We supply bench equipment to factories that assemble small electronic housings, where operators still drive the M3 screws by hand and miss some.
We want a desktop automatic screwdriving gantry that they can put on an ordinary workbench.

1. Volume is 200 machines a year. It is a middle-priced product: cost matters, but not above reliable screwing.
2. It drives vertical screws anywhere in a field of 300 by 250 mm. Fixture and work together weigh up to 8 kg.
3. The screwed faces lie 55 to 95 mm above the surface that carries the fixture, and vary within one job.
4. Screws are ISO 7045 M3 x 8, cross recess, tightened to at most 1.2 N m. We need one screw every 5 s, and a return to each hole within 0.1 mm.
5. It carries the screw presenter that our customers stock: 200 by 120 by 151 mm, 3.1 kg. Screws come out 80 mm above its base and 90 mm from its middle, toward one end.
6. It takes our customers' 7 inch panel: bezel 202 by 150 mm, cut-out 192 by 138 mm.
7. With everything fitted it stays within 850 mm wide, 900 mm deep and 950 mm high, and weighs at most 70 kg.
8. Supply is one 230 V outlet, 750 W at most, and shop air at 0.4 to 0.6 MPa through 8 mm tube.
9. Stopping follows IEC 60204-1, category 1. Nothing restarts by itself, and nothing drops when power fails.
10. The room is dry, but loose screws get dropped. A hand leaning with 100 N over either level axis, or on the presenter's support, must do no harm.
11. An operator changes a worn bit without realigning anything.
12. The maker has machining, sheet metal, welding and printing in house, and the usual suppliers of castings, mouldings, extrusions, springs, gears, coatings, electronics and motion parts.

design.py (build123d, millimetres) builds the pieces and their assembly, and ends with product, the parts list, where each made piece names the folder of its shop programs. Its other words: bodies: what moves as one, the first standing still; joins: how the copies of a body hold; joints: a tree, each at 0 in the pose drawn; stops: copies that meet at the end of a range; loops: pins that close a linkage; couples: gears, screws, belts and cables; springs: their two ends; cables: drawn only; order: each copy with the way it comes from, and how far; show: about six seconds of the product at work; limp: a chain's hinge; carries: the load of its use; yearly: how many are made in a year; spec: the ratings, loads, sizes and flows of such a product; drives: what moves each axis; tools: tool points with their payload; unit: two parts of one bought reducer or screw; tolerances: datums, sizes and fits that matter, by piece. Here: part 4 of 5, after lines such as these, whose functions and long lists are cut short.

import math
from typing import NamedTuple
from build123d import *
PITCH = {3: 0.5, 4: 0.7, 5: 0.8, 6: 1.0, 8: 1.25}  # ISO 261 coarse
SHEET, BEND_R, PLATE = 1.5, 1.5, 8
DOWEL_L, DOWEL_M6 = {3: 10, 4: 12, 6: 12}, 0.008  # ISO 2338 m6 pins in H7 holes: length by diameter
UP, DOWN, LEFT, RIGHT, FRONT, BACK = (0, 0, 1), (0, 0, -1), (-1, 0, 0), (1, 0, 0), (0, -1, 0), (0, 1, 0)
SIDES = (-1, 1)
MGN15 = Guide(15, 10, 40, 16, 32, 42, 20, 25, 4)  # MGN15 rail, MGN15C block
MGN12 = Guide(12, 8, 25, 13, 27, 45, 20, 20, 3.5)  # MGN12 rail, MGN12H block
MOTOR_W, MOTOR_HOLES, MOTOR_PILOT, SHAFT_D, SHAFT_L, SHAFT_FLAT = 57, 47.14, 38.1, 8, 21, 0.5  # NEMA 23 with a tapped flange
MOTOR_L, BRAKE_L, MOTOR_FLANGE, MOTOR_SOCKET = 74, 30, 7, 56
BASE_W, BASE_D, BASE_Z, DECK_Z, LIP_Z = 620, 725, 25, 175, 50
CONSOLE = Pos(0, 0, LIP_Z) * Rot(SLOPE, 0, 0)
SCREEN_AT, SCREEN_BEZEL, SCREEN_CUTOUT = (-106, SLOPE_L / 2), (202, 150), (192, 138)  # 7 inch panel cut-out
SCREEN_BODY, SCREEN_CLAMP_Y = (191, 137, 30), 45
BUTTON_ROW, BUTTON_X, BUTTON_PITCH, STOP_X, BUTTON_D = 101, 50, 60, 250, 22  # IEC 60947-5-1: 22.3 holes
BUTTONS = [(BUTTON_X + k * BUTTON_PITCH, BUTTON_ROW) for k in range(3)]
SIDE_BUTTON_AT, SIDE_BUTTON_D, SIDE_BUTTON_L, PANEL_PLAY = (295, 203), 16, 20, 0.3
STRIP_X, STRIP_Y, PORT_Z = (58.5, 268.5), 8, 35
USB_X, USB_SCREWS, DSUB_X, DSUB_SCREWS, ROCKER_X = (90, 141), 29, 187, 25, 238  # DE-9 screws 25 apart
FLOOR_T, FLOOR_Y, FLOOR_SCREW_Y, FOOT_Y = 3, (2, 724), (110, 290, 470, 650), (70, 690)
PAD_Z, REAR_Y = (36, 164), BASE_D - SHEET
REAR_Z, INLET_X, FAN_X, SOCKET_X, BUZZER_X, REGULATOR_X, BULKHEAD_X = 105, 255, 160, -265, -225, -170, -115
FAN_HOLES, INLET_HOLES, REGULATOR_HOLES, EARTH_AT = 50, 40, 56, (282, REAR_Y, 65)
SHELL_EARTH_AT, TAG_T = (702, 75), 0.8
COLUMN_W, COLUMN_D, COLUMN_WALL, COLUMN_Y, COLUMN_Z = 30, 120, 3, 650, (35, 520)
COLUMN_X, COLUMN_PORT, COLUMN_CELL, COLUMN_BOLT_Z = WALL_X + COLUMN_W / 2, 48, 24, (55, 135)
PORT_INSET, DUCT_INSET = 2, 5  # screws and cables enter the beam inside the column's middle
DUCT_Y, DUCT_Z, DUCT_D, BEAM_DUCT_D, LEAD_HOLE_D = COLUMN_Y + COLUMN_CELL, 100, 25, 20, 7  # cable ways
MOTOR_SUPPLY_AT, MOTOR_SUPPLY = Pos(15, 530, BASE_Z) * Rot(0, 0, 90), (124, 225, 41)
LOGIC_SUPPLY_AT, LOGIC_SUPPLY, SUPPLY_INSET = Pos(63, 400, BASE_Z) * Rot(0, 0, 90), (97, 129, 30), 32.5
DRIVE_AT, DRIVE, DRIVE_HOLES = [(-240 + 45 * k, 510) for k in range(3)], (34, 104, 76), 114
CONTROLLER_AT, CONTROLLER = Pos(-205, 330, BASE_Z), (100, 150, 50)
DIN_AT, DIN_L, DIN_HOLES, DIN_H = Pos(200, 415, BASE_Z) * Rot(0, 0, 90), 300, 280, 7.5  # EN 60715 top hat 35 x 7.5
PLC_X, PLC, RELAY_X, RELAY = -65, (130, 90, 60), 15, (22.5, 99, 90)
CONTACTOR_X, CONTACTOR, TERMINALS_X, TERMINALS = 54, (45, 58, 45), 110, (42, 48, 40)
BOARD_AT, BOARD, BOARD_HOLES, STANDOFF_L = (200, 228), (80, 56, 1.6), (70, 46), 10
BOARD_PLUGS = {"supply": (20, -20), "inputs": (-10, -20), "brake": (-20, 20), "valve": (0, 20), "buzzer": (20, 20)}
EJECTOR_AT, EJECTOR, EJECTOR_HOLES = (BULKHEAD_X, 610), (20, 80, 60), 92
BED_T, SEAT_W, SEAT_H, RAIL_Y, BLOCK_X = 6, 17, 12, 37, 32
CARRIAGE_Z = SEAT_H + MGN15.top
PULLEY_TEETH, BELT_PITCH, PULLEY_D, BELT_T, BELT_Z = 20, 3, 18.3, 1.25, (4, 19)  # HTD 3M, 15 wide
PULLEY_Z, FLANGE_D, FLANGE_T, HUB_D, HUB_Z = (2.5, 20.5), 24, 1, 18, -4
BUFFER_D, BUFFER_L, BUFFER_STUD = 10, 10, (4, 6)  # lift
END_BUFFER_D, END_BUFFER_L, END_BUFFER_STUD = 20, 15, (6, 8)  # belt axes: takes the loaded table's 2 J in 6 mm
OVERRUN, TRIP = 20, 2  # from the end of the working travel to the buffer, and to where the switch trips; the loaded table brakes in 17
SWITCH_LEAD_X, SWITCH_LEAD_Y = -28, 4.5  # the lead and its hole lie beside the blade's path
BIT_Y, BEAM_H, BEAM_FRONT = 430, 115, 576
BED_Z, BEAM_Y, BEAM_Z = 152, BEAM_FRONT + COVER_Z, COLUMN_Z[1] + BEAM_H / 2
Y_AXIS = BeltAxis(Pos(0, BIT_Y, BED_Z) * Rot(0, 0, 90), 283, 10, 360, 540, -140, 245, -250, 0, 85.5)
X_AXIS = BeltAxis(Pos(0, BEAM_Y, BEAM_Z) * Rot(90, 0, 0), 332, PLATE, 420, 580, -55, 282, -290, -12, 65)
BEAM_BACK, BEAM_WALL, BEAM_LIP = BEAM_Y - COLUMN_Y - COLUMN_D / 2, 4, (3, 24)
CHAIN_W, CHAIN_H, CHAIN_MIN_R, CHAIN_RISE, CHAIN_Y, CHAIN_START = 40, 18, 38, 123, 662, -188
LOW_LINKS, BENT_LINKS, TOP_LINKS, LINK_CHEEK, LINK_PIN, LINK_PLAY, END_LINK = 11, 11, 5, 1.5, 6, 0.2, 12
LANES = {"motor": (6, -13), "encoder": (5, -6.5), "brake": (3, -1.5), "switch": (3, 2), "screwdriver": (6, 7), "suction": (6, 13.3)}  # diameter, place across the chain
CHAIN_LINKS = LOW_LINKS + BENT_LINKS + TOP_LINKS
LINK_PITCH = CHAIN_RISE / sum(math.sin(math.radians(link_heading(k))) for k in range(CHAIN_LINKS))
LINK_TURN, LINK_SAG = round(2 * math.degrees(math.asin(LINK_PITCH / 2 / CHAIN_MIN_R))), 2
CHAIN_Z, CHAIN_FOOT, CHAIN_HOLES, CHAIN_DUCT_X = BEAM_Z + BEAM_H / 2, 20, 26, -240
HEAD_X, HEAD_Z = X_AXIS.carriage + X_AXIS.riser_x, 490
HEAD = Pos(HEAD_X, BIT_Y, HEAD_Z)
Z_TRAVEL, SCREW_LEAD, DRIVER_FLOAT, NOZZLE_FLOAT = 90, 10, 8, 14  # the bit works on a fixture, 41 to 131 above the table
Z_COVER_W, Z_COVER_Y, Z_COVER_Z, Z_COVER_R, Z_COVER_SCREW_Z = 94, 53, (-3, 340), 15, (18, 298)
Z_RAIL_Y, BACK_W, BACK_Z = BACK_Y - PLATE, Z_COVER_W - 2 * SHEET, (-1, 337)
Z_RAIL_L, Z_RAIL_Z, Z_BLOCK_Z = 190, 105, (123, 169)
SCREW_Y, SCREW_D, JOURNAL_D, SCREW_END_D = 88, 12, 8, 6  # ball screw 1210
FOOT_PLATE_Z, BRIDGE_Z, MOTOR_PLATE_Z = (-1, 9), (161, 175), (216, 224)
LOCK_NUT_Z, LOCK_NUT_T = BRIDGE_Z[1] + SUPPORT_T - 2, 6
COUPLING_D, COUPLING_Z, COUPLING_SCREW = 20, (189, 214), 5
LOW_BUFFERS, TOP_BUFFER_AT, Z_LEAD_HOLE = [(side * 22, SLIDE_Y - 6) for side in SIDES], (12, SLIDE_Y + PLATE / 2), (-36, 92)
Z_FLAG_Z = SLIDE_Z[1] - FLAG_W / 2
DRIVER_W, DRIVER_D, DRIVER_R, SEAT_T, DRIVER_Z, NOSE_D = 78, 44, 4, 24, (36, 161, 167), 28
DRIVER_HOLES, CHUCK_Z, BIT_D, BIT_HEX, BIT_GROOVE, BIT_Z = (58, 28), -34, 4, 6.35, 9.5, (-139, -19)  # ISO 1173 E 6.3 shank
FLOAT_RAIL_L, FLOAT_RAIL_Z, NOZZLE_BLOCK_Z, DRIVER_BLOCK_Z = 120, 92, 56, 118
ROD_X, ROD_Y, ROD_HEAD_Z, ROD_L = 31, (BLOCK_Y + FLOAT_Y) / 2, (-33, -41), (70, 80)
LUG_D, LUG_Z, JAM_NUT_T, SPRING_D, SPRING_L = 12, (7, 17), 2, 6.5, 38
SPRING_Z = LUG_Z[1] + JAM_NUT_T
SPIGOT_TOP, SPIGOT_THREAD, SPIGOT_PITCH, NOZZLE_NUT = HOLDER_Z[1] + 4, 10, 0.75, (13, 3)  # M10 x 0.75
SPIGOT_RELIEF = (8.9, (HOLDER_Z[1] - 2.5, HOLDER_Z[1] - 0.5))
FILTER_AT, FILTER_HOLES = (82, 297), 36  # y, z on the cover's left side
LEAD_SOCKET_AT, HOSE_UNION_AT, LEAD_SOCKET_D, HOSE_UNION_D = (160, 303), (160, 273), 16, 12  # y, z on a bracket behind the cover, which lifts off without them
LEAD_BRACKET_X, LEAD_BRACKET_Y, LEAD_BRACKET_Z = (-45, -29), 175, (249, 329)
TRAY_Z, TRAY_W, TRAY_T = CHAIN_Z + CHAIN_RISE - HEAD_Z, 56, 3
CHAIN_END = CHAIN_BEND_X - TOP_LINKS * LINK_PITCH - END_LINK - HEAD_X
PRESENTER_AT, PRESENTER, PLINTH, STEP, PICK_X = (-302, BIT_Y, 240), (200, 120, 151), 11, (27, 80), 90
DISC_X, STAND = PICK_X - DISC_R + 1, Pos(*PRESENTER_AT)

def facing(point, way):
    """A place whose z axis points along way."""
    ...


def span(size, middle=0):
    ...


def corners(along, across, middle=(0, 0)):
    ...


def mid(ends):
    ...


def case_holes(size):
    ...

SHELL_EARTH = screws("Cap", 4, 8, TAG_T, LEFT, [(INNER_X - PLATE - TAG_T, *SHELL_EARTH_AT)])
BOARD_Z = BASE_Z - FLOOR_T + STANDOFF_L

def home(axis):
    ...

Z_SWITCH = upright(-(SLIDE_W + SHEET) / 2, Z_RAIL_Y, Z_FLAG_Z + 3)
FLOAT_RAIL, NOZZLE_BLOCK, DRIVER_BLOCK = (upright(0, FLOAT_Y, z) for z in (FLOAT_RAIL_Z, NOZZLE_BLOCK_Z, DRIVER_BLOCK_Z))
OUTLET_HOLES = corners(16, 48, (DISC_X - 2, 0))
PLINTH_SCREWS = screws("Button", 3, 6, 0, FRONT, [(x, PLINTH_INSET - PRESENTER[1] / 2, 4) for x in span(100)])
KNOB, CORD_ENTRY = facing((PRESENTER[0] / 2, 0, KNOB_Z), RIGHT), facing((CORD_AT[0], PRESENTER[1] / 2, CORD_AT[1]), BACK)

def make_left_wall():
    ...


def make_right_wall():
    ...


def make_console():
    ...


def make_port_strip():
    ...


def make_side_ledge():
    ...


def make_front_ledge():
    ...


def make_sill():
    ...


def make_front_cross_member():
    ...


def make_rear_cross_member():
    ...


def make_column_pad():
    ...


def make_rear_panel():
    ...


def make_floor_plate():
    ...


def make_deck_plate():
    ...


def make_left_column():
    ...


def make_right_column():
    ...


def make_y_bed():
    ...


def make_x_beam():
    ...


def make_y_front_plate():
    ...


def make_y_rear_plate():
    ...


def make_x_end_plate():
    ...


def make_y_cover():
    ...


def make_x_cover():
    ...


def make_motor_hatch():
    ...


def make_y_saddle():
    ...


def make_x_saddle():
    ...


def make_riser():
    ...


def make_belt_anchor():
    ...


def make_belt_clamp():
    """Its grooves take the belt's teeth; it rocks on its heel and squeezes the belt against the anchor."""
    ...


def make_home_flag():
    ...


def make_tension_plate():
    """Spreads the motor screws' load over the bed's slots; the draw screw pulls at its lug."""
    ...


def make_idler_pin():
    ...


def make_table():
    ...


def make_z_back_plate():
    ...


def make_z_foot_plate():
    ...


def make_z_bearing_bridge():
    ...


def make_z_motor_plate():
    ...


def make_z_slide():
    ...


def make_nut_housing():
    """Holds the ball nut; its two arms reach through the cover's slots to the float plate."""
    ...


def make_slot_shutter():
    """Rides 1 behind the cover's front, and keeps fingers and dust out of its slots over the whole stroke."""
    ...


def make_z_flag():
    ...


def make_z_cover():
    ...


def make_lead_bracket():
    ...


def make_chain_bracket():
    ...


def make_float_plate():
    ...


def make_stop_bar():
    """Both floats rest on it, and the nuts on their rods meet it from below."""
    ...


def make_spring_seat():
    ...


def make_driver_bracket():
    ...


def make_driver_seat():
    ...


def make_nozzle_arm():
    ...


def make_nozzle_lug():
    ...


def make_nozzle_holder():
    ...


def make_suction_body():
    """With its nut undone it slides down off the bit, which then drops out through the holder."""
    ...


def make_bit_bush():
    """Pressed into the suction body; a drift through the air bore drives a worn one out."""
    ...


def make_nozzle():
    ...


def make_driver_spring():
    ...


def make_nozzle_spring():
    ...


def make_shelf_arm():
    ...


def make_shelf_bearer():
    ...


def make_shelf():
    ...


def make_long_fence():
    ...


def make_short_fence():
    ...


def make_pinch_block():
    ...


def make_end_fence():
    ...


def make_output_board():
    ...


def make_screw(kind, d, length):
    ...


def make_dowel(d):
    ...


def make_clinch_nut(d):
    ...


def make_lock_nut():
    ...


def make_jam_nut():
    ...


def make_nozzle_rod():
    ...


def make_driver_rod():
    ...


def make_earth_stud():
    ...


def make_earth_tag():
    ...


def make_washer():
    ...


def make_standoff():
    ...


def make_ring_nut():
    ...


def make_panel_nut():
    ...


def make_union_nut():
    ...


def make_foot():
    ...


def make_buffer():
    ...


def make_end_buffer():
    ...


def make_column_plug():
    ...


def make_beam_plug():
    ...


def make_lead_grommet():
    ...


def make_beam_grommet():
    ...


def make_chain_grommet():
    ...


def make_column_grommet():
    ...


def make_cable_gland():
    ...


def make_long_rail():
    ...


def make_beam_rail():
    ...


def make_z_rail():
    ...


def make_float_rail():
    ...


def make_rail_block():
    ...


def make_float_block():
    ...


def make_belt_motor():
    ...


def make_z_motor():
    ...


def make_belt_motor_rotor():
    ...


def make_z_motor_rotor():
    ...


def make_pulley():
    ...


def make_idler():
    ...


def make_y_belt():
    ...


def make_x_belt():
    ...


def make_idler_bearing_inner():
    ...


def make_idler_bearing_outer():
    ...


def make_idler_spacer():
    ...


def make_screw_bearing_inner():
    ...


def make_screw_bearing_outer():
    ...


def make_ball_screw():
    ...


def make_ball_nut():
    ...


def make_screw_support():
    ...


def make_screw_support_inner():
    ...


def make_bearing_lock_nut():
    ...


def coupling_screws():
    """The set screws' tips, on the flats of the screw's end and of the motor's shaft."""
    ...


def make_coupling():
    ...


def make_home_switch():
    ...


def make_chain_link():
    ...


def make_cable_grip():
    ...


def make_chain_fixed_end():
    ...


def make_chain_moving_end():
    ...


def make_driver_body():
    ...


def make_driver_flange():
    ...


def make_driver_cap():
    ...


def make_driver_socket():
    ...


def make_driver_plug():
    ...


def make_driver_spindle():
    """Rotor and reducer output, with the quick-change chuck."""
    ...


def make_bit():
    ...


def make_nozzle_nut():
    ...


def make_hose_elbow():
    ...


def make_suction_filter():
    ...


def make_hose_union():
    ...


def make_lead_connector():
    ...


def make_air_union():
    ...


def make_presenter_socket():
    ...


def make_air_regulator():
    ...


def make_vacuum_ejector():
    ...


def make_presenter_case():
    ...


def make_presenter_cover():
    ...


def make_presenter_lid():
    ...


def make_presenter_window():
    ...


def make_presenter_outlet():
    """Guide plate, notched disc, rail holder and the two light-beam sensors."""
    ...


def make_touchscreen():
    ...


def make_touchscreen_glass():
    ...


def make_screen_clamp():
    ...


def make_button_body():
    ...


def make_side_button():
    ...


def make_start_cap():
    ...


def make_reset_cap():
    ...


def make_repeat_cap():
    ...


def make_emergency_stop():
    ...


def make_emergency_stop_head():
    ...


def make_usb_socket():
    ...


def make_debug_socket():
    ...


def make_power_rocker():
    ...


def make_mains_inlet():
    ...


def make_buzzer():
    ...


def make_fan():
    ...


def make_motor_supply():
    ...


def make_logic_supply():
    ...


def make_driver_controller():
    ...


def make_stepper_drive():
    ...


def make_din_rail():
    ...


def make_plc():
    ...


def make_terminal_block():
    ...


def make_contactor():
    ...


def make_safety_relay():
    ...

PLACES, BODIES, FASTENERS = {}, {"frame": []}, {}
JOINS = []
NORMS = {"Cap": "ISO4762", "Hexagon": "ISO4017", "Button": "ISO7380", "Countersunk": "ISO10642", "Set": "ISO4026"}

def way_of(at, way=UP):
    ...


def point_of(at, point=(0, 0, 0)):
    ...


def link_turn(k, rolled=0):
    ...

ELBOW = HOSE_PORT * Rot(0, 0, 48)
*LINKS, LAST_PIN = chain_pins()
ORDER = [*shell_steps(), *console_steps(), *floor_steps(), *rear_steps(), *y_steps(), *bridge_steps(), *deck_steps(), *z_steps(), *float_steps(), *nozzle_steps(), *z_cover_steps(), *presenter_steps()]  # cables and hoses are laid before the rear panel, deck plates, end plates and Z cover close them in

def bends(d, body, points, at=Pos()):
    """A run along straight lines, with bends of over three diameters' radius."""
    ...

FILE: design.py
def cable(d, through, finish="black rubber"):
    return {"d": d, "finish": finish, "through": through}


def lead(d, *points, finish="grey rubber"):
    return cable(d, bends(d, "frame", points), finish)


def over(point, z):
    return point[0], point[1], z


def hop(d, start, end, z, finish="grey rubber"):
    """From one terminal up, across at that height, and down into the other."""
    return lead(d, start, over(start, z), over(end, z), end, finish=finish)


def rail_terminal(x, size, side, offset):
    """side: -1 toward the machine's middle, 1 toward its right wall."""
    return point_of(DIN_AT, (x + offset, side * (8 - size[1] / 2), size[2]))


def plc(side, k):
    return rail_terminal(PLC_X, PLC, side, 10 * k - 60)


def relay(side, k):
    return rail_terminal(RELAY_X, RELAY, side, 5 * k - 7.5)


def contactor(side, k):
    return rail_terminal(CONTACTOR_X, CONTACTOR, side, 13 * k)


def mains(side, k):
    return rail_terminal(TERMINALS_X, TERMINALS, side, 13 * k)


def strip_terminal(at, size, k):
    return point_of(at, (12 * k, 10 - size[1] / 2, size[2] + 6))


def supply_48(k):
    return strip_terminal(MOTOR_SUPPLY_AT, MOTOR_SUPPLY, k)


def supply_24(k):
    return strip_terminal(LOGIC_SUPPLY_AT, LOGIC_SUPPLY, k)


def controller(k):
    return strip_terminal(CONTROLLER_AT, CONTROLLER, k)


def drive_plug(axis, plug):
    x, y = DRIVE_AT["ZXY".index(axis)]
    return x, y + 24 * (("pulses", "supply", "encoder", "motor").index(plug) - 1.5), BASE_Z + DRIVE[2] + 8


def board_plug(name):
    return BOARD_AT[0] + BOARD_PLUGS[name][0], BOARD_AT[1] + BOARD_PLUGS[name][1], BOARD_Z + BOARD[2]


def from_console(d, at, depth, end, z):
    """From the back of a console part to a terminal on the rail."""
    start, turn = (point_of(CONSOLE, (*at, -depth - more)) for more in (0, 14))
    return lead(d, start, turn, (turn[0], 135, min(z, 116)), (end[0], 226, min(z, 116)), *[(end[0], 226, z)] * (z > 116), over(end, z), end)


def from_strip(d, x, depth, end, z):
    return lead(d, (x, STRIP_Y + depth, PORT_Z), (x, 150, PORT_Z), (x, 215, z), over(end, z), end)


def up_column(side, start, dx, dy):
    """From a terminal over the rear cross member, through the side wall and up a column into the beam."""
    x, y, z = side * COLUMN_X, DUCT_Y + dy, DUCT_Z + dx
    aside = min(start[0], -110)
    first = [over(start, 158)] if start[0] == aside else [over(start, 130), (aside, start[1] + 40, 130), (aside, 570, 158)]
    behind = [(aside, 714, 158), (aside, 714, z + 10), (100, 714, z + 10), (140, y, z)] if side > 0 else [(aside, y, 158), (aside, y, z)]
    return [start, *first, *behind, (x + side * (4 - dx), y, z), (x + side * (4 - dx), y, 160), (x - side * (DUCT_INSET + dx), y, 200), (x - side * (DUCT_INSET + dx), y, COLUMN_Z[1] + 19 + 25 * (side < 0) - dx)]


def to_head(name, start, dx, dy, ends):
    """Up the left column, out of the beam's top, through the chain and on to its place in the head."""
    d, lane = LANES[name]
    climb, y, low = up_column(-1, start, dx, dy), CHAIN_Y + lane, CHAIN_Z + CHAIN_H / 2
    duct = (CHAIN_DUCT_X + dx, CHAIN_Y + dy)
    fixed = bends(d, "frame", [*climb, over(duct, climb[-1][2]), over(duct, low), (CHAIN_START - 5, y, low), (CHAIN_START + END_LINK, y, low)])
    moving = bends(d, "head", [(x, y - BIT_Y, TRAY_Z + CHAIN_H / 2) for x in (CHAIN_END + END_LINK, ends[0][0])] + ends, HEAD)
    carried = [[f"link {k + 1}", point_of(at, (LINK_PITCH / 2, lane, 0)), way_of(at, RIGHT)] for k, at in enumerate(LINKS)]
    return cable(d, fixed + carried + moving)


def to_x_motor(d, plug, dy):
    climb, end = up_column(1, drive_plug("X", plug), 0, dy), point_of(X_AXIS.frame, (X_AXIS.motor - MOTOR_W / 2 - 5, dy + 4, -BED_T - MOTOR_SOCKET))
    return lead(d, *climb, (end[0] - 40, end[1], climb[-1][2]), (end[0] - 40, *end[1:]), end, finish="black rubber")


def to_y_motor(d, plug, dy):
    start, end = drive_plug("Y", plug), point_of(Y_AXIS.frame, (Y_AXIS.motor - MOTOR_W / 2 - 5, dy, -BED_T - MOTOR_SOCKET))
    return lead(d, start, over(start, 138), (end[0], start[1], 138), (end[0], 595, end[2]), end, finish="black rubber")


def from_switch(axis, depth):
    return [point_of(axis.frame * home(axis), (x, SWITCH_LEAD_Y, z)) for x, z in ((-3.5, 10), (SWITCH_LEAD_X, 10), (SWITCH_LEAD_X, -depth))]


def into_elbow(at, d):
    return [(LEAD_BRACKET_X[0] + 13, at[0] + y, at[1]) for y in (25, d / 2 - 1)]


def loose(*stations):
    """A free span on the head: body, point and heading."""
    return [[body, point_of(HEAD, p), [round(v, 3) for v in Vector(way).normalized()]] for body, p, way in stations]


MAINS, EARTH, AIR, WRAP = "black rubber", "#8fb51e plastic", "#2f7fd0 plastic", "#7fa57a plastic"
ROCKER_BACK, INSIDE_REAR = (ROCKER_X, STRIP_Y + 17, PORT_Z), BASE_D - 10
Z_SOCKET_Y, Z_SOCKET_Z, COVER_LEFT = SCREW_Y + MOTOR_W / 2 + 5, MOTOR_PLATE_Z[1] + MOTOR_SOCKET, -Z_COVER_W / 2
EJECTOR_INLET = (EJECTOR_AT[0], EJECTOR_AT[1] + EJECTOR[1] / 2 + 1.5, BASE_Z + 40)
EJECTOR_PLUGS = [(EJECTOR_AT[0], y, BASE_Z + EJECTOR[2] + 8) for y in span(24, EJECTOR_AT[1])]
FILTER_X, SHELL_TAG = COVER_LEFT - 22, point_of(SHELL_EARTH.seats[0], (-14, 0, 5 - TAG_T))
CABLES = [  # a cable holds all the cores of its circuit; plugs, ferrules and ties are left out
    # mains and earth
    lead(6, (INLET_X, BASE_D - 40, REAR_Z), (INLET_X, 600, REAR_Z), (285, 480, 42), (285, 120, 42), (ROCKER_X + 3, 50, PORT_Z), (ROCKER_X + 3, *ROCKER_BACK[1:]), finish=MAINS),
    lead(6, (ROCKER_X - 3, *ROCKER_BACK[1:]), (ROCKER_X - 3, 110, PORT_Z), (265, 200, 88), (265, mains(1, -1)[1], 88), over(mains(1, -1), 88), mains(1, -1), finish=MAINS),
    hop(6, mains(-1, 0), contactor(-1, 1), 94, MAINS),
    hop(6, contactor(1, 1), supply_48(4), 104, MAINS),
    hop(6, mains(-1, 1), supply_24(3), 88, MAINS),
    lead(3, (INLET_X + 9, BASE_D - 40, REAR_Z - 10), (INLET_X + 9, 668, REAR_Z - 10), (EARTH_AT[0] - 15, 668, EARTH_AT[2]), (EARTH_AT[0] - 15, REAR_Y - 5, EARTH_AT[2]), finish=EARTH),
    lead(3, (EARTH_AT[0] - 11, REAR_Y - 5, EARTH_AT[2]), (EARTH_AT[0] - 11, 600, EARTH_AT[2]), over(mains(1, 1), 80), mains(1, 1), finish=EARTH),
    lead(3, SHELL_TAG, (SHELL_TAG[0] - 11, *SHELL_TAG[1:]), (SHELL_TAG[0] - 11, 590, SHELL_TAG[2]), over(mains(1, 0), 80), mains(1, 0), finish=EARTH),
    # 48 V: a pair of 1.5 mm2 cores to each load
    *[hop(5, supply_48(k - 3), drive_plug(axis, "supply"), 140 - 6 * k) for k, axis in enumerate("ZXY")],
    hop(5, supply_48(-4), controller(3), 100),
    # stop circuit: its report to the PLC, the contactor's coil and mirror contact, the brake's supply and the enable inputs
    hop(3, relay(1, 2), plc(1, 12), 132),
    hop(4, relay(1, 3), contactor(1, 0), 134),
    hop(4, relay(-1, 0), board_plug("supply"), 136),
    hop(3, relay(-1, 2), controller(0), 138),
    hop(3, relay(-1, 3), drive_plug("Y", "pulses"), 132),
    *[hop(3, drive_plug(a, "pulses"), drive_plug(b, "pulses"), 120) for a, b in ("YX", "XZ")],
    # 24 V
    hop(4, supply_24(-3), plc(-1, 12), 102),
    hop(3, supply_24(-2), relay(-1, 1), 128),
    *[lead(1.5, supply_24(k), over(supply_24(k), 76), (140 + 3 * k, 440, 76), (FAN_X + 3 * k, 660, REAR_Z - 29), (FAN_X + 3 * k, REAR_Y - 25, REAR_Z - 29), finish=core) for k, core in ((-1, "red plastic"), (0, "black plastic"))],
    # PLC to drives, screwdriver, board, air and presenter
    *[hop(4, plc(-1, 7 + k), drive_plug(axis, "pulses"), 124) for k, axis in enumerate("ZXY")],
    hop(4, plc(-1, 2), controller(2), 104),
    hop(4, plc(-1, 0), board_plug("inputs"), 104),
    hop(3, board_plug("valve"), EJECTOR_PLUGS[1], 106),
    hop(3, EJECTOR_PLUGS[0], plc(-1, 10), 110),
    lead(3, board_plug("buzzer"), over(board_plug("buzzer"), 114), (-60, 585, 114), (BUZZER_X, 620, REAR_Z), (BUZZER_X, BASE_D - 36, REAR_Z)),
    lead(4, plc(-1, 11), over(plc(-1, 11), 118), (-120, 590, 118), (SOCKET_X, 610, 118), (SOCKET_X, 690, 118), (SOCKET_X, 705, REAR_Z), (SOCKET_X, INSIDE_REAR, REAR_Z)),
    lead(5, (SOCKET_X, BASE_D + 30, REAR_Z), (SOCKET_X, 780, REAR_Z), (-350, 780, 130), (-350, 740, 250), (-350, 580, 250), *[point_of(STAND * CORD_ENTRY, (0, 0, out)) for out in (40, -10)], finish="black rubber"),
    # console
    from_console(5, SCREEN_AT, SCREEN_BODY[2] + 8, plc(-1, 1), 110),
    *[from_console(3, at, 34, plc(1, 1 + k), 104 + 4 * k) for k, at in enumerate(BUTTONS)],
    from_console(3, (BUTTONS[1][0] + 5, BUTTON_ROW), 34, relay(1, 1), 142),
    from_console(3, (STOP_X, BUTTON_ROW), 42, relay(1, 0), 138),
    *[lead(3, (side * SIDE_BUTTON_AT[0], SIDE_BUTTON_AT[1] + 6.5, DECK_Z - SIDE_BUTTON_L + 2), (side * SIDE_BUTTON_AT[0], 240, DECK_Z - SIDE_BUTTON_L + 2), (side * 270, 280, 118), over(plc(1, k), 118), plc(1, k))
      for side, k in zip(SIDES, (4, 5))],
    from_strip(4, USB_X[0], 24, plc(1, 0), 102),
    lead(4, (USB_X[1], STRIP_Y + 24, PORT_Z), (USB_X[1], 120, PORT_Z + 7), *[point_of(CONSOLE, (SCREEN_AT[0] + 25, SCREEN_AT[1], -SCREEN_BODY[2] - depth)) for depth in (60, 8)]),
    from_strip(4, DSUB_X, 24, controller(1), 120),
    # motors, encoders and home switches of Y and X
    to_y_motor(6, "motor", 6),
    to_y_motor(5, "encoder", -6),
    lead(3, *from_switch(Y_AXIS, 34), over(plc(-1, 3), BED_Z - 34), plc(-1, 3)),
    to_x_motor(6, "motor", 4),
    to_x_motor(5, "encoder", -4),
    lead(3, *up_column(1, plc(-1, 4), -5, 0), (200, DUCT_Y, COLUMN_Z[1] + 24), *from_switch(X_AXIS, 22)[::-1]),
    # through the chain: Z motor, encoder, brake and home switch, screwdriver and suction
    to_head("motor", drive_plug("Z", "motor"), -4, -4, [(0, 160, Z_SOCKET_Z), (0, Z_SOCKET_Y, Z_SOCKET_Z)]),
    to_head("encoder", drive_plug("Z", "encoder"), 3, 3, [(-6, 160, Z_SOCKET_Z), (-6, Z_SOCKET_Y, Z_SOCKET_Z)]),
    to_head("brake", board_plug("brake"), 0, 0, [(-11, 160, Z_SOCKET_Z), (-11, Z_SOCKET_Y, Z_SOCKET_Z)]),
    to_head("switch", plc(-1, 5), 0, 7.5, [(-21, 160, 286), (-21, Z_RAIL_Y, 286), (Z_LEAD_HOLE[0], 116, 286), (*Z_LEAD_HOLE, 286), (*Z_LEAD_HOLE, Z_FLAG_Z + 3), point_of(Z_SWITCH, (0, 5, 14))]),
    to_head("screwdriver", controller(-3), 3, -4, into_elbow(LEAD_SOCKET_AT, LEAD_SOCKET_D)),
    to_head("suction", (EJECTOR_AT[0], EJECTOR_AT[1] - 32, BASE_Z + EJECTOR[2]), -4, 4, into_elbow(HOSE_UNION_AT, HOSE_UNION_D)),
    # the wrapped lead to the screwdriver
    cable(8, loose(("head", (LEAD_BRACKET_X[0] - 8, *LEAD_SOCKET_AT), LEFT), ("head", (-77, 152, 331), (0, -0.5, 1)), ("head", (-62, 70, 366), (0.5, -1, 0)),
                   ("driver", (-5, 4, 280), (0.25, -0.2, -1)), ("driver", (0, 0, DRIVER_Z[2] + 77), DOWN)), WRAP),
    # compressed air to the ejector; suction through the filter to the nozzle
    lead(8, (REGULATOR_X + 20, BASE_D + 38, REAR_Z), (BULKHEAD_X, BASE_D + 38, REAR_Z), (BULKHEAD_X, BASE_D + 10, REAR_Z), finish=AIR),
    lead(8, (BULKHEAD_X, INSIDE_REAR, REAR_Z), (BULKHEAD_X, INSIDE_REAR - 14, REAR_Z), (BULKHEAD_X, EJECTOR_INLET[1] + 14, EJECTOR_INLET[2]), EJECTOR_INLET, finish=AIR),
    cable(6, loose(("head", (LEAD_BRACKET_X[0] - 5, *HOSE_UNION_AT), LEFT), ("head", (FILTER_X, 140, 283), (0, -1, 0.6)),
                   ("head", (FILTER_X, FILTER_AT[0] + 22, FILTER_AT[1]), FRONT)), WRAP),
    cable(6, loose(("head", (FILTER_X, FILTER_AT[0] - 22, FILTER_AT[1]), FRONT), ("head", (-71, 39, 320), UP), ("head", (-55, 22, 356), (1, -1, 0)), ("driver", (-8, -16, 268), (0.35, -0.15, -1)),
                   ("driver", (47, -32, 167), (0.5, -0.1, -1)), ("driver", (85, -36, 66), DOWN), ("nozzle", (52, -24, -32), (-0.55, 0.15, -1)), ("nozzle", point_of(ELBOW, (14, 0, 10)), way_of(ELBOW, LEFT)))),
]


# ================================================================ parts list
ALUMINIUM, PROFILE, SHEET_ALUMINIUM = "aluminium 6061-T6", "aluminium 6063-T6", "aluminium 5052-H32"
SHEET_STEEL, BAR_STEEL, STRONG_STEEL = "steel DC01", "mild steel S235", "structural steel S355"
WHITE, PALE, BLACK, SLATE, BRIGHT = "#dfe2dc paint", "#d8dad5 paint", "#25272e anodised aluminium", "#2b2f3b anodised aluminium", "anodised aluminium"
MADE = [
    (SHEET_STEEL, WHITE, ["Left wall", "Right wall", "Console", "Port strip", "Rear panel"]),
    (BAR_STEEL, WHITE, ["Sill", "Column pad", "Side ledge", "Front ledge", "Front cross member", "Rear cross member"]),
    (SHEET_STEEL, "#24262d paint", ["Deck plate"]),
    (SHEET_STEEL, "zinc steel", ["Home flag", "Z flag", "Lead bracket"]),
    (STRONG_STEEL, "zinc steel", ["Tension plate"]),
    (STRONG_STEEL, "#24262d paint", ["Chain bracket"]),
    (BAR_STEEL, PALE, ["X cover", "Y cover"]),
    (SHEET_ALUMINIUM, PALE, ["Z cover", "Motor hatch"]),
    (SHEET_ALUMINIUM, BLACK, ["Slot shutter"]),
    (SHEET_ALUMINIUM, "aluminium", ["Floor plate"]),
    (PROFILE, SLATE, ["Left column", "Right column", "X beam"]),
    (PROFILE, BRIGHT, ["Y bed"]),
    (ALUMINIUM, BRIGHT, ["Y front plate", "Y rear plate", "X end plate", "Belt anchor", "Belt clamp", "Z back plate", "Z foot plate", "Z bearing bridge", "Z motor plate", "Z slide", "Nut housing"]),
    (ALUMINIUM, BLACK, ["Table", "Y saddle", "X saddle", "Riser", "Float plate", "Stop bar", "Spring seat", "Driver bracket", "Driver seat", "Nozzle lug", "Nozzle holder",
                        "Shelf", "Shelf arm", "Shelf bearer", "Long fence", "Short fence", "Pinch block", "End fence"]),
    ("aluminium 7075-T6", BLACK, ["Nozzle arm"]),
    ("stainless steel 303", "stainless steel", ["Suction body", "Nozzle", "Idler pin"]),
    ("phosphor bronze", "bronze", ["Bit bush"]),
    ("spring steel", "blackened steel", ["Driver spring", "Nozzle spring"]),
    ("FR4", "green plastic", ["Output board"]),
]


def thread(d, start, end, pitch=None, male=False):
    return {"male": male, "d": d, "pitch": pitch or PITCH[d], "from": list(start), "to": list(end)}


def threads(d, spots, z, pitch=None, male=False):
    return [thread(d, (x, y, z[0]), (x, y, z[1]), pitch, male) for x, y in spots]


def bought(name, finish, grams, tapped=None, material=None):
    return {"bought": name, "finish": finish, "grams": grams, **({"threads": tapped} if tapped else {}), **({"material": material} if material else {})}


AXIS = [(0, 0)]
OWN = {piece: {"folder": piece.lower().replace(" ", "_"), "material": material, "finish": finish} for material, finish, pieces in MADE for piece in pieces}
OWN["Nozzle lug"]["threads"], OWN["Driver bracket"]["threads"] = (threads(4, [(side * ROD_X, ROD_Y)], LUG_Z) for side in SIDES)
OWN["Suction body"]["threads"] = threads(SPIGOT_THREAD, AXIS, (SPIGOT_TOP, SPIGOT_RELIEF[1][1]), SPIGOT_PITCH, True)
BELT_MOTOR = "NEMA 23 closed-loop stepper motor 1.2 N m 48 V 3 A with 1000-line encoder"
BRAKE_MOTOR = "NEMA 23 closed-loop stepper motor 1.2 N m 48 V 3 A with 1000-line encoder and spring-applied 24 V brake 1 N m"
BALL_SCREW, SUPPORT = "ball screw 1210 with flanged nut, ends machined", "FK08 fixed support with paired angular-contact bearings"
SCREWDRIVER = "servo screwdriver 48 V 100 W 1.5 N m 1000 rpm: brushless motor, encoder, planetary gearbox, quick-change chuck"
FEEDER, SCREEN = "rotary-disc screw presenter M1 to M3, 24 V 10 W", "7 inch touchscreen panel 24 V 8 W"
BUTTON, STOP = "22 mm metal push button 24 V, two normally open contacts", "22 mm emergency stop button, two normally closed contacts"
MOTOR_THREADS = threads(4, corners(MOTOR_HOLES, MOTOR_HOLES), (0, -MOTOR_FLANGE - 1))
BOUGHT = {
    **{piece: {"bought": f"{NORMS[s.kind]} M{s.d}x{s.length}", "finish": "blackened steel" if s.kind in ("Countersunk", "Set") else "stainless steel"} for piece, s in FASTENERS.items()},
    "Clinch nut M3": {"bought": "CLINCH M3"},
    "Clinch nut M4": {"bought": "CLINCH M4"},
    "Lock nut": {"bought": "ISO10511 M4"},
    "Jam nut": {"bought": "ISO4035 M4"},
    **{piece: bought(f"socket cap screw M4 x {length}, threaded to the head", "stainless steel", 7, threads(4, AXIS, (0, -length), male=True)) for piece, length in zip(("Nozzle rod", "Driver rod"), ROD_L)},
    "Washer": {"bought": "ISO7089 M3"},
    "Standoff": {"bought": f"STANDOFF M3x{STANDOFF_L}"},
    "Earth stud": {"bought": "STUD M4x12"},
    "Earth tag": bought("ring terminal M4", "tin", 2, material="copper"),
    "Idler bearing inner": {"bought": "BEARING 686"},
    "Idler bearing outer": {"bought": "BEARING 686"},
    "Idler spacer": bought("spacer sleeve 6.1 x 8 x 8", "steel", 1.3),
    "Screw bearing inner": {"bought": "BEARING 688"},
    "Screw bearing outer": {"bought": "BEARING 688"},
    **{f"Dowel {d}x{length}": {"bought": f"ISO2338 {d}x{length}"} for d, length in DOWEL_L.items()},
    "Nozzle nut": bought("panel nut M10x0.75", "nickel", 1.7, threads(SPIGOT_THREAD, AXIS, (0, NOZZLE_NUT[1]), SPIGOT_PITCH)),
    "Ring nut": bought("panel nut M22x1", "nickel", 4, threads(BUTTON_D, AXIS, (0, 3), 1)),
    "Panel nut": bought("panel nut M16x1", "nickel", 3, threads(16, AXIS, (0, 3), 1)),
    "Union nut": bought("panel nut M12x1", "nickel", 1.4, threads(12, AXIS, (0, 3), 1)),
    "Foot": bought("machine foot 30 x 22 with M8 stud", "black rubber", 30, threads(8, AXIS, (BASE_Z - FLOOR_T, BASE_Z - FLOOR_T + 12), male=True)),
    "Buffer": bought("rubber buffer 10 x 10 with M4 stud", "black rubber", 3, threads(BUFFER_STUD[0], AXIS, (0, -BUFFER_STUD[1]), male=True)),
    "End buffer": bought("rubber buffer 20 x 15 with M6 stud", "black rubber", 11, threads(END_BUFFER_STUD[0], AXIS, (0, -END_BUFFER_STUD[1]), male=True)),
    "Column plug": bought(f"snap-in hole plug 14 for a wall of {COLUMN_WALL}", "black plastic", 0.3, material="PA6"),
    "Beam plug": bought(f"snap-in hole plug 14 for a wall of {BEAM_WALL}", "black plastic", 0.3, material="PA6"),
    "Lead grommet": bought(f"sleeve grommet for a hole of {LEAD_HOLE_D}", "black rubber", 0.2, material="rubber EPDM"),
    "Beam grommet": bought(f"sleeve grommet for a hole of {BEAM_DUCT_D}", "black rubber", 0.4, material="rubber EPDM"),
    "Chain grommet": bought(f"sleeve grommet for a hole of {DUCT_D}", "black rubber", 0.6, material="rubber EPDM"),
    "Column grommet": bought(f"long sleeve grommet for a hole of {DUCT_D}", "black rubber", 1.2, material="rubber EPDM"),
    "Cable grip": bought("strain-relief insert for the chain's end bracket", "black rubber", 2, material="rubber EPDM"),
    "Cable gland": {"bought": "GLAND M12", "finish": "black plastic"},
    "Long rail": bought(f"MGN15 profile rail, {Y_AXIS.rail} long", "steel", 570),
    "Beam rail": bought(f"MGN15 profile rail, {X_AXIS.rail} long", "steel", 612),
    "Z rail": bought(f"MGN15 profile rail, {Z_RAIL_L} long", "steel", 200),
    "Float rail": bought(f"MGN12 profile rail, {FLOAT_RAIL_L} long", "steel", 78),
    "Rail block": bought("MGN15C profile rail block with wipers", "steel", 59, threads(3, corners(MGN15.along, MGN15.across), (MGN15.top, MGN15.top - MGN15.thread - 0.5))),
    "Float block": bought("MGN12H profile rail block with wipers", "steel", 54, threads(3, corners(MGN12.along, MGN12.across), (MGN12.top, MGN12.top - MGN12.thread - 0.5))),
    "Belt motor": bought(BELT_MOTOR, "black paint", 620, MOTOR_THREADS),
    "Belt motor rotor": bought(BELT_MOTOR, "steel", 200),
    "Z motor": bought(BRAKE_MOTOR, "black paint", 950, MOTOR_THREADS),
    "Z motor rotor": bought(BRAKE_MOTOR, "steel", 220),
    "Pulley": bought("timing pulley HTD 3M, 20 teeth, for 15 mm belt, bore 8", "aluminium", 15, [thread(4, (HUB_D / 2, 0, (HUB_Z + PULLEY_Z[0]) / 2), (SHAFT_D / 2, 0, (HUB_Z + PULLEY_Z[0]) / 2))]),
    "Idler": bought("toothed idler pulley HTD 3M, 20 teeth, for 15 mm belt, bored for two 686 bearings", "aluminium", 7),
    "Y belt": {**bought("open toothed belt HTD 3M, 15 wide, glass cord, 1050 long", "black rubber", 39), "flexible": True},
    "X belt": {**bought("open toothed belt HTD 3M, 15 wide, glass cord, 1203 long", "black rubber", 45), "flexible": True},
    "Ball screw": bought(BALL_SCREW, "steel", 150, threads(JOURNAL_D, AXIS, (LOCK_NUT_Z - 2, LOCK_NUT_Z + LOCK_NUT_T), 1, True)),
    "Ball nut": bought(BALL_SCREW, "steel", 130),
    "Screw support": bought(SUPPORT, "blackened steel", 110),
    "Screw support inner": bought(SUPPORT, "steel", 20),
    "Bearing lock nut": bought("bearing lock nut M8x1", "blackened steel", 6, threads(JOURNAL_D, AXIS, (0, LOCK_NUT_T), 1)),
    "Coupling": bought("flexible shaft coupling 20 x 25, bores 6 and 8", "aluminium", 18, [thread(4, (0, -COUPLING_D / 2, tip.position.Z), point_of(tip, (0, 0, SHAFT_FLAT))) for tip in coupling_screws()]),
    "Home switch": bought("slotted optical home switch 24 V, 5 mm slot", "black plastic", 4),
    **{f"Chain {part}": bought(f"closed cable chain 18 x 40, R{CHAIN_MIN_R}, with end brackets", "#1d1f24 plastic", 7, material="PA6") for part in ("fixed end", "link", "moving end")},
    "Driver body": bought(SCREWDRIVER, "#0a5fa8 anodised aluminium", 520),
    "Driver flange": bought(SCREWDRIVER, BLACK, 130, threads(4, corners(*DRIVER_HOLES), (SEAT_T, SEAT_T + 9))),
    "Driver cap": bought(SCREWDRIVER, BLACK, 50),
    "Driver socket": bought(SCREWDRIVER, "nickel", 15, threads(14, AXIS, (14, 4), 1)),
    "Driver spindle": bought(SCREWDRIVER, "steel", 280),
    "Driver plug": bought("keyed hybrid circular plug with boot: 4 power pins 63 V 8 A, 8 signal pins", "black plastic", 25, threads(14, AXIS, (14, 5), 1, True)),
    "Bit": bought("screwdriver bit PH1 x 120, hexagon shank 6.35", "steel", 16),
    "Hose elbow": bought("push-in elbow M5 for 6 mm tube", "nickel", 6, threads(5, AXIS, (0, -3), male=True)),
    "Suction filter": bought("in-line vacuum filter for 6 mm tube, with holder", "#8d918c plastic", 25),
    "Hose union": bought("bulkhead elbow M12x1 for 6 mm tube", "nickel", 12, threads(12, AXIS, (0, -10), 1, True)),
    "Lead connector": bought("keyed angled M16 hybrid panel connector: 4 power pins 63 V 8 A, 8 signal pins", "nickel", 32, threads(LEAD_SOCKET_D, AXIS, (0, -10), 1, True)),
    "Air union": bought("bulkhead union M16x1 for 8 mm tube", "nickel", 22, threads(16, AXIS, (0, -10), 1, True)),
    "Presenter socket": bought("keyed GX16 socket with plug, 5 pins", "nickel", 25, threads(16, AXIS, (0, -10), 1, True)),
    "Air regulator": bought("air filter-regulator with gauge and bracket, 0.4 to 0.6 MPa", "grey plastic", 260),
    "Vacuum ejector": bought("vacuum ejector 40 l/min with bistable 24 V 1 W two-coil solenoid valve, silencer and vacuum switch", "grey plastic", 130),
    "Presenter case": bought(FEEDER, "#1f222b paint", 2500, [*threads(3, OUTLET_HOLES, (STEP[1] - 2, STEP[1] - 10)), thread(12, point_of(CORD_ENTRY), point_of(CORD_ENTRY, (0, 0, -10)), 1.5),
                                                             *[thread(3, point_of(seat), point_of(seat, (0, 0, -7))) for seat in PLINTH_SCREWS.seats]]),
    "Presenter cover": bought(FEEDER, PALE, 380),
    "Presenter lid": bought(FEEDER, "#44464c plastic", 20),
    "Presenter window": bought(FEEDER, "#7d8087 plastic", 5),
    "Presenter outlet": bought(FEEDER, "stainless steel", 180),
    "Touchscreen": bought(SCREEN, "#2f3034 plastic", 480),
    "Touchscreen glass": bought(SCREEN, "#1478e6 plastic", 40),
    "Screen clamp": bought("panel clip M4 for the touchscreen", "zinc steel", 5, threads(4, [(6, 0)], (-20, -14))),
    "Button body": bought(BUTTON, "stainless steel", 28, threads(BUTTON_D, AXIS, (0, -14), 1, True)),
    "Start cap": bought(BUTTON, "#1c9a2c plastic", 1),
    "Reset cap": bought(BUTTON, "#d2b414 plastic", 1),
    "Repeat cap": bought(BUTTON, "#3c64be plastic", 1),
    "Side button": bought("16 mm flush metal push button 24 V", "stainless steel", 15, threads(SIDE_BUTTON_D, AXIS, (0, -14), 1, True)),
    "Emergency stop": bought(STOP, "black plastic", 40, threads(BUTTON_D, AXIS, (0, -14), 1, True)),
    "Emergency stop head": bought(STOP, "#d2232d plastic", 12),
    "USB socket": bought("panel USB A socket", "black plastic", 12, threads(3, [(x, 0) for x in span(USB_SCREWS)], (-SHEET, -SHEET - 7))),
    "Debug socket": bought("DE-9 panel socket", "#28569b plastic", 12, threads(3, [(x, 0) for x in span(DSUB_SCREWS)], (-SHEET, -SHEET - 7))),
    "Power rocker": bought("snap-in rocker switch 250 V 6 A, two poles", "#0d3d33 plastic", 6, material="PA6"),
    "Mains inlet": bought("IEC C14 mains inlet 250 V with filter and 5 A slow fuse", "black plastic", 60),
    "Buzzer": bought("22 mm panel buzzer 24 V 0.5 W", "black plastic", 20, threads(BUTTON_D, AXIS, (0, -14), 1, True)),
    "Fan": bought("fan 60 x 25, 24 V 2 W", "black plastic", 60, threads(4, corners(FAN_HOLES, FAN_HOLES), (-SHEET, -SHEET - 10))),
    "Motor supply": bought("enclosed power supply 230 V to 48 V 12.5 A 600 W, with PFC and inrush limiter", "aluminium", 1100, threads(4, case_holes(MOTOR_SUPPLY), (0, 7))),
    "Logic supply": bought("enclosed power supply 230 V to 24 V 4.5 A 100 W", "aluminium", 340, threads(4, case_holes(LOGIC_SUPPLY), (0, 7))),
    "Driver controller": bought("screwdriver controller 48 V 5 A", "black paint", 600, threads(4, case_holes(CONTROLLER), (0, 7))),
    "Stepper drive": bought("closed-loop stepper drive 48 V 5 A", "black paint", 280),
    "DIN rail": bought(f"top-hat rail 35 x 7.5, {DIN_L} long", "zinc steel", 85),
    "PLC": bought("PLC 24 V, 24 inputs, 16 transistor outputs, three pulse axes", "grey plastic", 550),
    "Terminal block": bought("rail terminal blocks 250 V 20 A: live, neutral, earth", "grey plastic", 70),
    "Safety relay": bought("two-channel safety relay 24 V with monitored manual reset, two instant and two delayed contacts 6 A", "yellow plastic", 230),
    "Contactor": bought("mini contactor, three poles 400 V 20 A, mirror contact, coil 24 V 3 W with suppressor", "grey plastic", 225),
}


def copies(piece, shape):
    return [at * shape for at in PLACES[piece]]


def screw_copies(piece):
    return copies(piece, make_screw(*FASTENERS[piece][:3]))


def travel(axis):
    return [end - axis.carriage for end in span(axis.travel + 2 * OVERRUN)]


def slide(name, on, moves, at, axis, limits):
    return {"name": name, "type": "slide", "on": on, "moves": moves, "at": at, "axis": list(axis), "range": limits}


def hinge(name, on, at):
    return {"name": name, "type": "hinge", "on": on, "moves": name, "at": point_of(at), "axis": way_of(at)}


def spring(piece, side, body):
    return {"copy": f"{piece}-1", "from": ["lift", point_of(HEAD, (side * ROD_X, ROD_Y, SPRING_Z + SPRING_L))], "to": [body, point_of(HEAD, (side * ROD_X, ROD_Y, SPRING_Z))]}


def chain_pose(x):
    """When the head has moved by x, the bend has rolled on by half of that; two links in the bend find their own place."""
    return {f"link {k + 1}": round(link_turn(k, x / 2 / LINK_PITCH) - link_turn(k), 3) for k in range(CHAIN_LINKS) if k - LOW_LINKS not in (4, 7)}


def traverse(start, end, speed=240):
    """A move of head and table from one (X, Y) to another, in stages that the chain follows."""
    way = Vector(end) - Vector(start)
    count = math.ceil(abs(way.X) / LINK_PITCH)
    stages = [Vector(start) + way * (k + 1) / count for k in range(count)]
    return [{"move": {"X": round(at.X, 3), "Y": round(at.Y, 1), **chain_pose(at.X)}, "seconds": round(way.length / speed / count, 2), "steady": True} for at in stages]


PICK_UP, PICK_DEPTH, SCREW_HOLE = (PRESENTER_AT[0] + PICK_X - HEAD_X, 40), 24.8, (170, 250)
BELT_AXES = [("Y", Y_AXIS, 1), ("X", X_AXIS, 2)]

if __name__ == "__main__":
    assembly = Compound(children=[
        *copies("Left wall", make_left_wall()),  # Left wall
        *copies("Sill", make_sill()),  # Sill
        *copies("Column pad", make_column_pad()),  # Column pad
        *copies("Side ledge", make_side_ledge()),  # Side ledge
        *copies("Front cross member", make_front_cross_member()),  # Front cross member
        *copies("Rear cross member", make_rear_cross_member()),  # Rear cross member
        *copies("Right wall", make_right_wall()),  # Right wall
        *copies("Front ledge", make_front_ledge()),  # Front ledge
        *copies("Port strip", make_port_strip()),  # Port strip
        *copies("Console", make_console()),  # Console
        *copies("Column grommet", make_column_grommet()),  # Column grommet
        *copies("Touchscreen", make_touchscreen()),  # Touchscreen
        *copies("Touchscreen glass", make_touchscreen_glass()),  # Touchscreen glass
        *copies("Screen clamp", make_screen_clamp()),  # Screen clamp
        *copies("Button body", make_button_body()),  # Button body
        *copies("Start cap", make_start_cap()),  # Start cap
        *copies("Ring nut", make_ring_nut()),  # Ring nut
        *copies("Reset cap", make_reset_cap()),  # Reset cap
        *copies("Repeat cap", make_repeat_cap()),  # Repeat cap
        *copies("Emergency stop", make_emergency_stop()),  # Emergency stop
        *copies("Emergency stop head", make_emergency_stop_head()),  # Emergency stop head
        *copies("Side button", make_side_button()),  # Side button
        *copies("Panel nut", make_panel_nut()),  # Panel nut
        *copies("USB socket", make_usb_socket()),  # USB socket
        *copies("Debug socket", make_debug_socket()),  # Debug socket
        *copies("Power rocker", make_power_rocker()),  # Power rocker
        *copies("Floor plate", make_floor_plate()),  # Floor plate
        *copies("Standoff", make_standoff()),  # Standoff
        *copies("Motor supply", make_motor_supply()),  # Motor supply
        *copies("Logic supply", make_logic_supply()),  # Logic supply
        *copies("Driver controller", make_driver_controller()),  # Driver controller
        *copies("Stepper drive", make_stepper_drive()),  # Stepper drive
        *copies("Vacuum ejector", make_vacuum_ejector()),  # Vacuum ejector
        *copies("DIN rail", make_din_rail()),  # DIN rail
        *copies("Safety relay", make_safety_relay()),  # Safety relay
        *copies("Contactor", make_contactor()),  # Contactor
        *copies("Terminal block", make_terminal_block()),  # Terminal block
        *copies("PLC", make_plc()),  # PLC
        *copies("Output board", make_output_board()),  # Output board
        *copies("Foot", make_foot()),  # Foot
        *copies("Rear panel", make_rear_panel()),  # Rear panel
        *copies("Earth stud", make_earth_stud()),  # Earth stud
        *copies("Earth tag", make_earth_tag()),  # Earth tag
        *copies("Lock nut", make_lock_nut()),  # Lock nut
        *copies("Mains inlet", make_mains_inlet()),  # Mains inlet
        *copies("Air regulator", make_air_regulator()),  # Air regulator
        *copies("Fan", make_fan()),  # Fan
        *copies("Presenter socket", make_presenter_socket()),  # Presenter socket
        *copies("Air union", make_air_union()),  # Air union
        *copies("Buzzer", make_buzzer()),  # Buzzer
        *copies("Y bed", make_y_bed()),  # Y bed
        *copies("Long rail", make_long_rail()),  # Long rail
        *copies("Home switch", make_home_switch()),  # Home switch
        *copies("Lead grommet", make_lead_grommet()),  # Lead grommet
        *copies("Rail block", make_rail_block()),  # Rail block
        *copies("Belt motor", make_belt_motor()),  # Belt motor
        *copies("Belt motor rotor", make_belt_motor_rotor()),  # Belt motor rotor
        *copies("Pulley", make_pulley()),  # Pulley
        *copies("Tension plate", make_tension_plate()),  # Tension plate
        *copies("Idler pin", make_idler_pin()),  # Idler pin
        *copies("Idler", make_idler()),  # Idler
        *copies("Idler bearing inner", make_idler_bearing_inner()),  # Idler bearing inner
        *copies("Idler bearing outer", make_idler_bearing_outer()),  # Idler bearing outer
        *copies("Idler spacer", make_idler_spacer()),  # Idler spacer
        *copies("Washer", make_washer()),  # Washer
        *copies("Belt anchor", make_belt_anchor()),  # Belt anchor

        *copies("Belt clamp", make_belt_clamp()),  # Belt clamp
        *copies("Y saddle", make_y_saddle()),  # Y saddle
        *copies("Home flag", make_home_flag()),  # Home flag
        *copies("Y belt", make_y_belt()),  # Y belt
        *copies("Riser", make_riser()),  # Riser
        *copies("Y rear plate", make_y_rear_plate()),  # Y rear plate
        *copies("Buffer", make_buffer()),  # Buffer
        *copies("End buffer", make_end_buffer()),  # End buffer
        *copies("Y front plate", make_y_front_plate()),  # Y front plate
        *copies("Y cover", make_y_cover()),  # Y cover
        *copies("Deck plate", make_deck_plate()),  # Deck plate
        *copies("Table", make_table()),  # Table
        *copies("Left column", make_left_column()),  # Left column
        *copies("Column plug", make_column_plug()),  # Column plug
        *copies("Right column", make_right_column()),  # Right column
        *copies("X beam", make_x_beam()),  # X beam
        *copies("Beam rail", make_beam_rail()),  # Beam rail
        *copies("X saddle", make_x_saddle()),  # X saddle
        *copies("X belt", make_x_belt()),  # X belt
        *copies("Chain grommet", make_chain_grommet()),  # Chain grommet
        *copies("Beam grommet", make_beam_grommet()),  # Beam grommet
        *copies("Motor hatch", make_motor_hatch()),  # Motor hatch
        *copies("X end plate", make_x_end_plate()),  # X end plate
        *copies("Beam plug", make_beam_plug()),  # Beam plug
        *copies("X cover", make_x_cover()),  # X cover
        *copies("Z back plate", make_z_back_plate()),  # Z back plate
        *copies("Z rail", make_z_rail()),  # Z rail
        *copies("Z slide", make_z_slide()),  # Z slide
        *copies("Z flag", make_z_flag()),  # Z flag
        *copies("Ball screw", make_ball_screw()),  # Ball screw
        *copies("Ball nut", make_ball_nut()),  # Ball nut
        *copies("Nut housing", make_nut_housing()),  # Nut housing
        *copies("Z bearing bridge", make_z_bearing_bridge()),  # Z bearing bridge
        *copies("Screw support", make_screw_support()),  # Screw support
        *copies("Screw support inner", make_screw_support_inner()),  # Screw support inner
        *copies("Bearing lock nut", make_bearing_lock_nut()),  # Bearing lock nut
        *copies("Coupling", make_coupling()),  # Coupling
        *copies("Z foot plate", make_z_foot_plate()),  # Z foot plate
        *copies("Screw bearing inner", make_screw_bearing_inner()),  # Screw bearing inner
        *copies("Screw bearing outer", make_screw_bearing_outer()),  # Screw bearing outer
        *copies("Z motor plate", make_z_motor_plate()),  # Z motor plate
        *copies("Z motor", make_z_motor()),  # Z motor
        *copies("Z motor rotor", make_z_motor_rotor()),  # Z motor rotor
        *copies("Slot shutter", make_slot_shutter()),  # Slot shutter
        *copies("Cable grip", make_cable_grip()),  # Cable grip
        *copies("Chain bracket", make_chain_bracket()),  # Chain bracket
        *copies("Chain link", make_chain_link()),  # Chain link
        *copies("Chain fixed end", make_chain_fixed_end()),  # Chain fixed end
        *copies("Chain moving end", make_chain_moving_end()),  # Chain moving end
        *copies("Float plate", make_float_plate()),  # Float plate
        *copies("Float rail", make_float_rail()),  # Float rail
        *copies("Float block", make_float_block()),  # Float block
        *copies("Stop bar", make_stop_bar()),  # Stop bar
        *copies("Spring seat", make_spring_seat()),  # Spring seat
        *copies("Nozzle arm", make_nozzle_arm()),  # Nozzle arm
        *copies("Nozzle lug", make_nozzle_lug()),  # Nozzle lug
        *copies("Driver bracket", make_driver_bracket()),  # Driver bracket
        *copies("Driver seat", make_driver_seat()),  # Driver seat
        *copies("Driver body", make_driver_body()),  # Driver body
        *copies("Driver flange", make_driver_flange()),  # Driver flange
        *copies("Driver cap", make_driver_cap()),  # Driver cap
        *copies("Driver socket", make_driver_socket()),  # Driver socket
        *copies("Driver spindle", make_driver_spindle()),  # Driver spindle
        *copies("Driver plug", make_driver_plug()),  # Driver plug
        *copies("Nozzle rod", make_nozzle_rod()),  # Nozzle rod
        *copies("Jam nut", make_jam_nut()),  # Jam nut
        *copies("Nozzle spring", make_nozzle_spring()),  # Nozzle spring
        *copies("Driver rod", make_driver_rod()),  # Driver rod
        *copies("Driver spring", make_driver_spring()),  # Driver spring
        *copies("Nozzle holder", make_nozzle_holder()),  # Nozzle holder
        *copies("Suction body", make_suction_body()),  # Suction body
        *copies("Nozzle nut", make_nozzle_nut()),  # Nozzle nut
        *copies("Bit bush", make_bit_bush()),  # Bit bush
        *copies("Hose elbow", make_hose_elbow()),  # Hose elbow
        *copies("Nozzle", make_nozzle()),  # Nozzle
        *copies("Bit", make_bit()),  # Bit
        *copies("Z cover", make_z_cover()),  # Z cover
        *copies("Lead bracket", make_lead_bracket()),  # Lead bracket
        *copies("Lead connector", make_lead_connector()),  # Lead connector
        *copies("Union nut", make_union_nut()),  # Union nut
        *copies("Hose union", make_hose_union()),  # Hose union
        *copies("Suction filter", make_suction_filter()),  # Suction filter
        *copies("Shelf", make_shelf()),  # Shelf
        *copies("Long fence", make_long_fence()),  # Long fence
        *copies("Short fence", make_short_fence()),  # Short fence
        *copies("Pinch block", make_pinch_block()),  # Pinch block
        *copies("End fence", make_end_fence()),  # End fence
        *copies("Shelf bearer", make_shelf_bearer()),  # Shelf bearer
        *copies("Shelf arm", make_shelf_arm()),  # Shelf arm
        *copies("Presenter case", make_presenter_case()),  # Presenter case
        *copies("Presenter cover", make_presenter_cover()),  # Presenter cover
        *copies("Presenter lid", make_presenter_lid()),  # Presenter lid
        *copies("Presenter window", make_presenter_window()),  # Presenter window
        *copies("Presenter outlet", make_presenter_outlet()),  # Presenter outlet
        *copies("Cable gland", make_cable_gland()),  # Cable gland
        *copies("Clinch nut M3", make_clinch_nut(3)),  # Clinch nut M3
        *copies("Clinch nut M4", make_clinch_nut(4)),  # Clinch nut M4
        *copies("Dowel 3x10", make_dowel(3)),  # Dowel 3x10
        *copies("Dowel 4x12", make_dowel(4)),  # Dowel 4x12
        *copies("Dowel 6x12", make_dowel(6)),  # Dowel 6x12
        *screw_copies("Button screw M3x6"),  # Button screw M3x6
        *screw_copies("Button screw M3x6, thread lock"),  # Button screw M3x6, thread lock
        *screw_copies("Button screw M3x8"),  # Button screw M3x8
        *screw_copies("Button screw M3x8, thread lock"),  # Button screw M3x8, thread lock
        *screw_copies("Button screw M4x10"),  # Button screw M4x10
        *screw_copies("Button screw M4x6"),  # Button screw M4x6
        *screw_copies("Button screw M4x8"),  # Button screw M4x8
        *screw_copies("Button screw M4x8, thread lock"),  # Button screw M4x8, thread lock
        *screw_copies("Cap screw M3x10"),  # Cap screw M3x10
        *screw_copies("Cap screw M3x10, thread lock"),  # Cap screw M3x10, thread lock
        *screw_copies("Cap screw M3x12, thread lock"),  # Cap screw M3x12, thread lock
        *screw_copies("Cap screw M3x8"),  # Cap screw M3x8
        *screw_copies("Cap screw M3x8, thread lock"),  # Cap screw M3x8, thread lock
        *screw_copies("Cap screw M4x10, thread lock"),  # Cap screw M4x10, thread lock
        *screw_copies("Cap screw M4x14, thread lock"),  # Cap screw M4x14, thread lock
        *screw_copies("Cap screw M4x16, thread lock"),  # Cap screw M4x16, thread lock
        *screw_copies("Cap screw M4x25"),  # Cap screw M4x25
        *screw_copies("Cap screw M4x25, thread lock"),  # Cap screw M4x25, thread lock
        *screw_copies("Cap screw M4x40, thread lock"),  # Cap screw M4x40, thread lock
        *screw_copies("Cap screw M4x8"),  # Cap screw M4x8
        *screw_copies("Cap screw M5x12"),  # Cap screw M5x12
        *screw_copies("Cap screw M5x16, thread lock"),  # Cap screw M5x16, thread lock
        *screw_copies("Cap screw M6x20"),  # Cap screw M6x20
        *screw_copies("Cap screw M6x25"),  # Cap screw M6x25
        *screw_copies("Cap screw M8x14"),  # Cap screw M8x14
        *screw_copies("Cap screw M8x20"),  # Cap screw M8x20
        *screw_copies("Countersunk screw M3x12, thread lock"),  # Countersunk screw M3x12, thread lock
        *screw_copies("Countersunk screw M3x8, thread lock"),  # Countersunk screw M3x8, thread lock
        *screw_copies("Countersunk screw M4x16"),  # Countersunk screw M4x16
        *screw_copies("Countersunk screw M5x20"),  # Countersunk screw M5x20
        *screw_copies("Countersunk screw M5x40, thread lock"),  # Countersunk screw M5x40, thread lock
        *screw_copies("Hexagon screw M3x8"),  # Hexagon screw M3x8
        *screw_copies("Hexagon screw M4x16, thread lock"),  # Hexagon screw M4x16, thread lock
        *screw_copies("Set screw M3x4, thread lock"),  # Set screw M3x4, thread lock
        *screw_copies("Set screw M4x5, thread lock"),  # Set screw M4x5, thread lock
        *screw_copies("Set screw M4x6, thread lock"),  # Set screw M4x6, thread lock
        *screw_copies("Set screw M6x10, thread lock"),  # Set screw M6x10, thread lock
        *screw_copies("Set screw M8x10, thread lock"),  # Set screw M8x10, thread lock
    ])

product = {
    "name": "Desktop automatic screwdriving gantry robot",
    "yearly": 200,
    "pieces": {**OWN, **BOUGHT},
    "bodies": BODIES,
    "joins": JOINS,
    "joints": [
        slide("Y", "frame", "table", point_of(Y_AXIS.frame, (Y_AXIS.carriage, 0, CARRIAGE_Z)), BACK, travel(Y_AXIS)),
        slide("X", "frame", "head", point_of(X_AXIS.frame, (X_AXIS.carriage, 0, CARRIAGE_Z)), RIGHT, travel(X_AXIS)),
        slide("Z", "head", "lift", point_of(HEAD, (0, Z_RAIL_Y, mid(Z_BLOCK_Z))), UP, [-Z_TRAVEL, 0]),
        slide("driver float", "lift", "driver", point_of(HEAD * DRIVER_BLOCK), UP, [0, DRIVER_FLOAT]),
        slide("nozzle float", "lift", "nozzle", point_of(HEAD * NOZZLE_BLOCK), UP, [0, NOZZLE_FLOAT]),
        hinge("spindle", "driver", HEAD),
        hinge("Z screw", "head", HEAD * Pos(0, SCREW_Y, BRIDGE_Z[1])),
        *[hinge(f"{name} {wheel}", "frame", axis.frame * Pos(x, 0, mid(BELT_Z))) for name, axis, k in BELT_AXES for wheel, x in (("rotor", axis.motor), ("idler", axis.idler))],
        *[{**hinge(f"link {k + 1}", f"link {k}" if k else "frame", at * facing((0, 0, 0), FRONT)), "range": [round(end - link_turn(k), 1) for end in (-LINK_SAG if k else 0, LINK_TURN)], "limp": True} for k, at in enumerate(LINKS)],
    ],
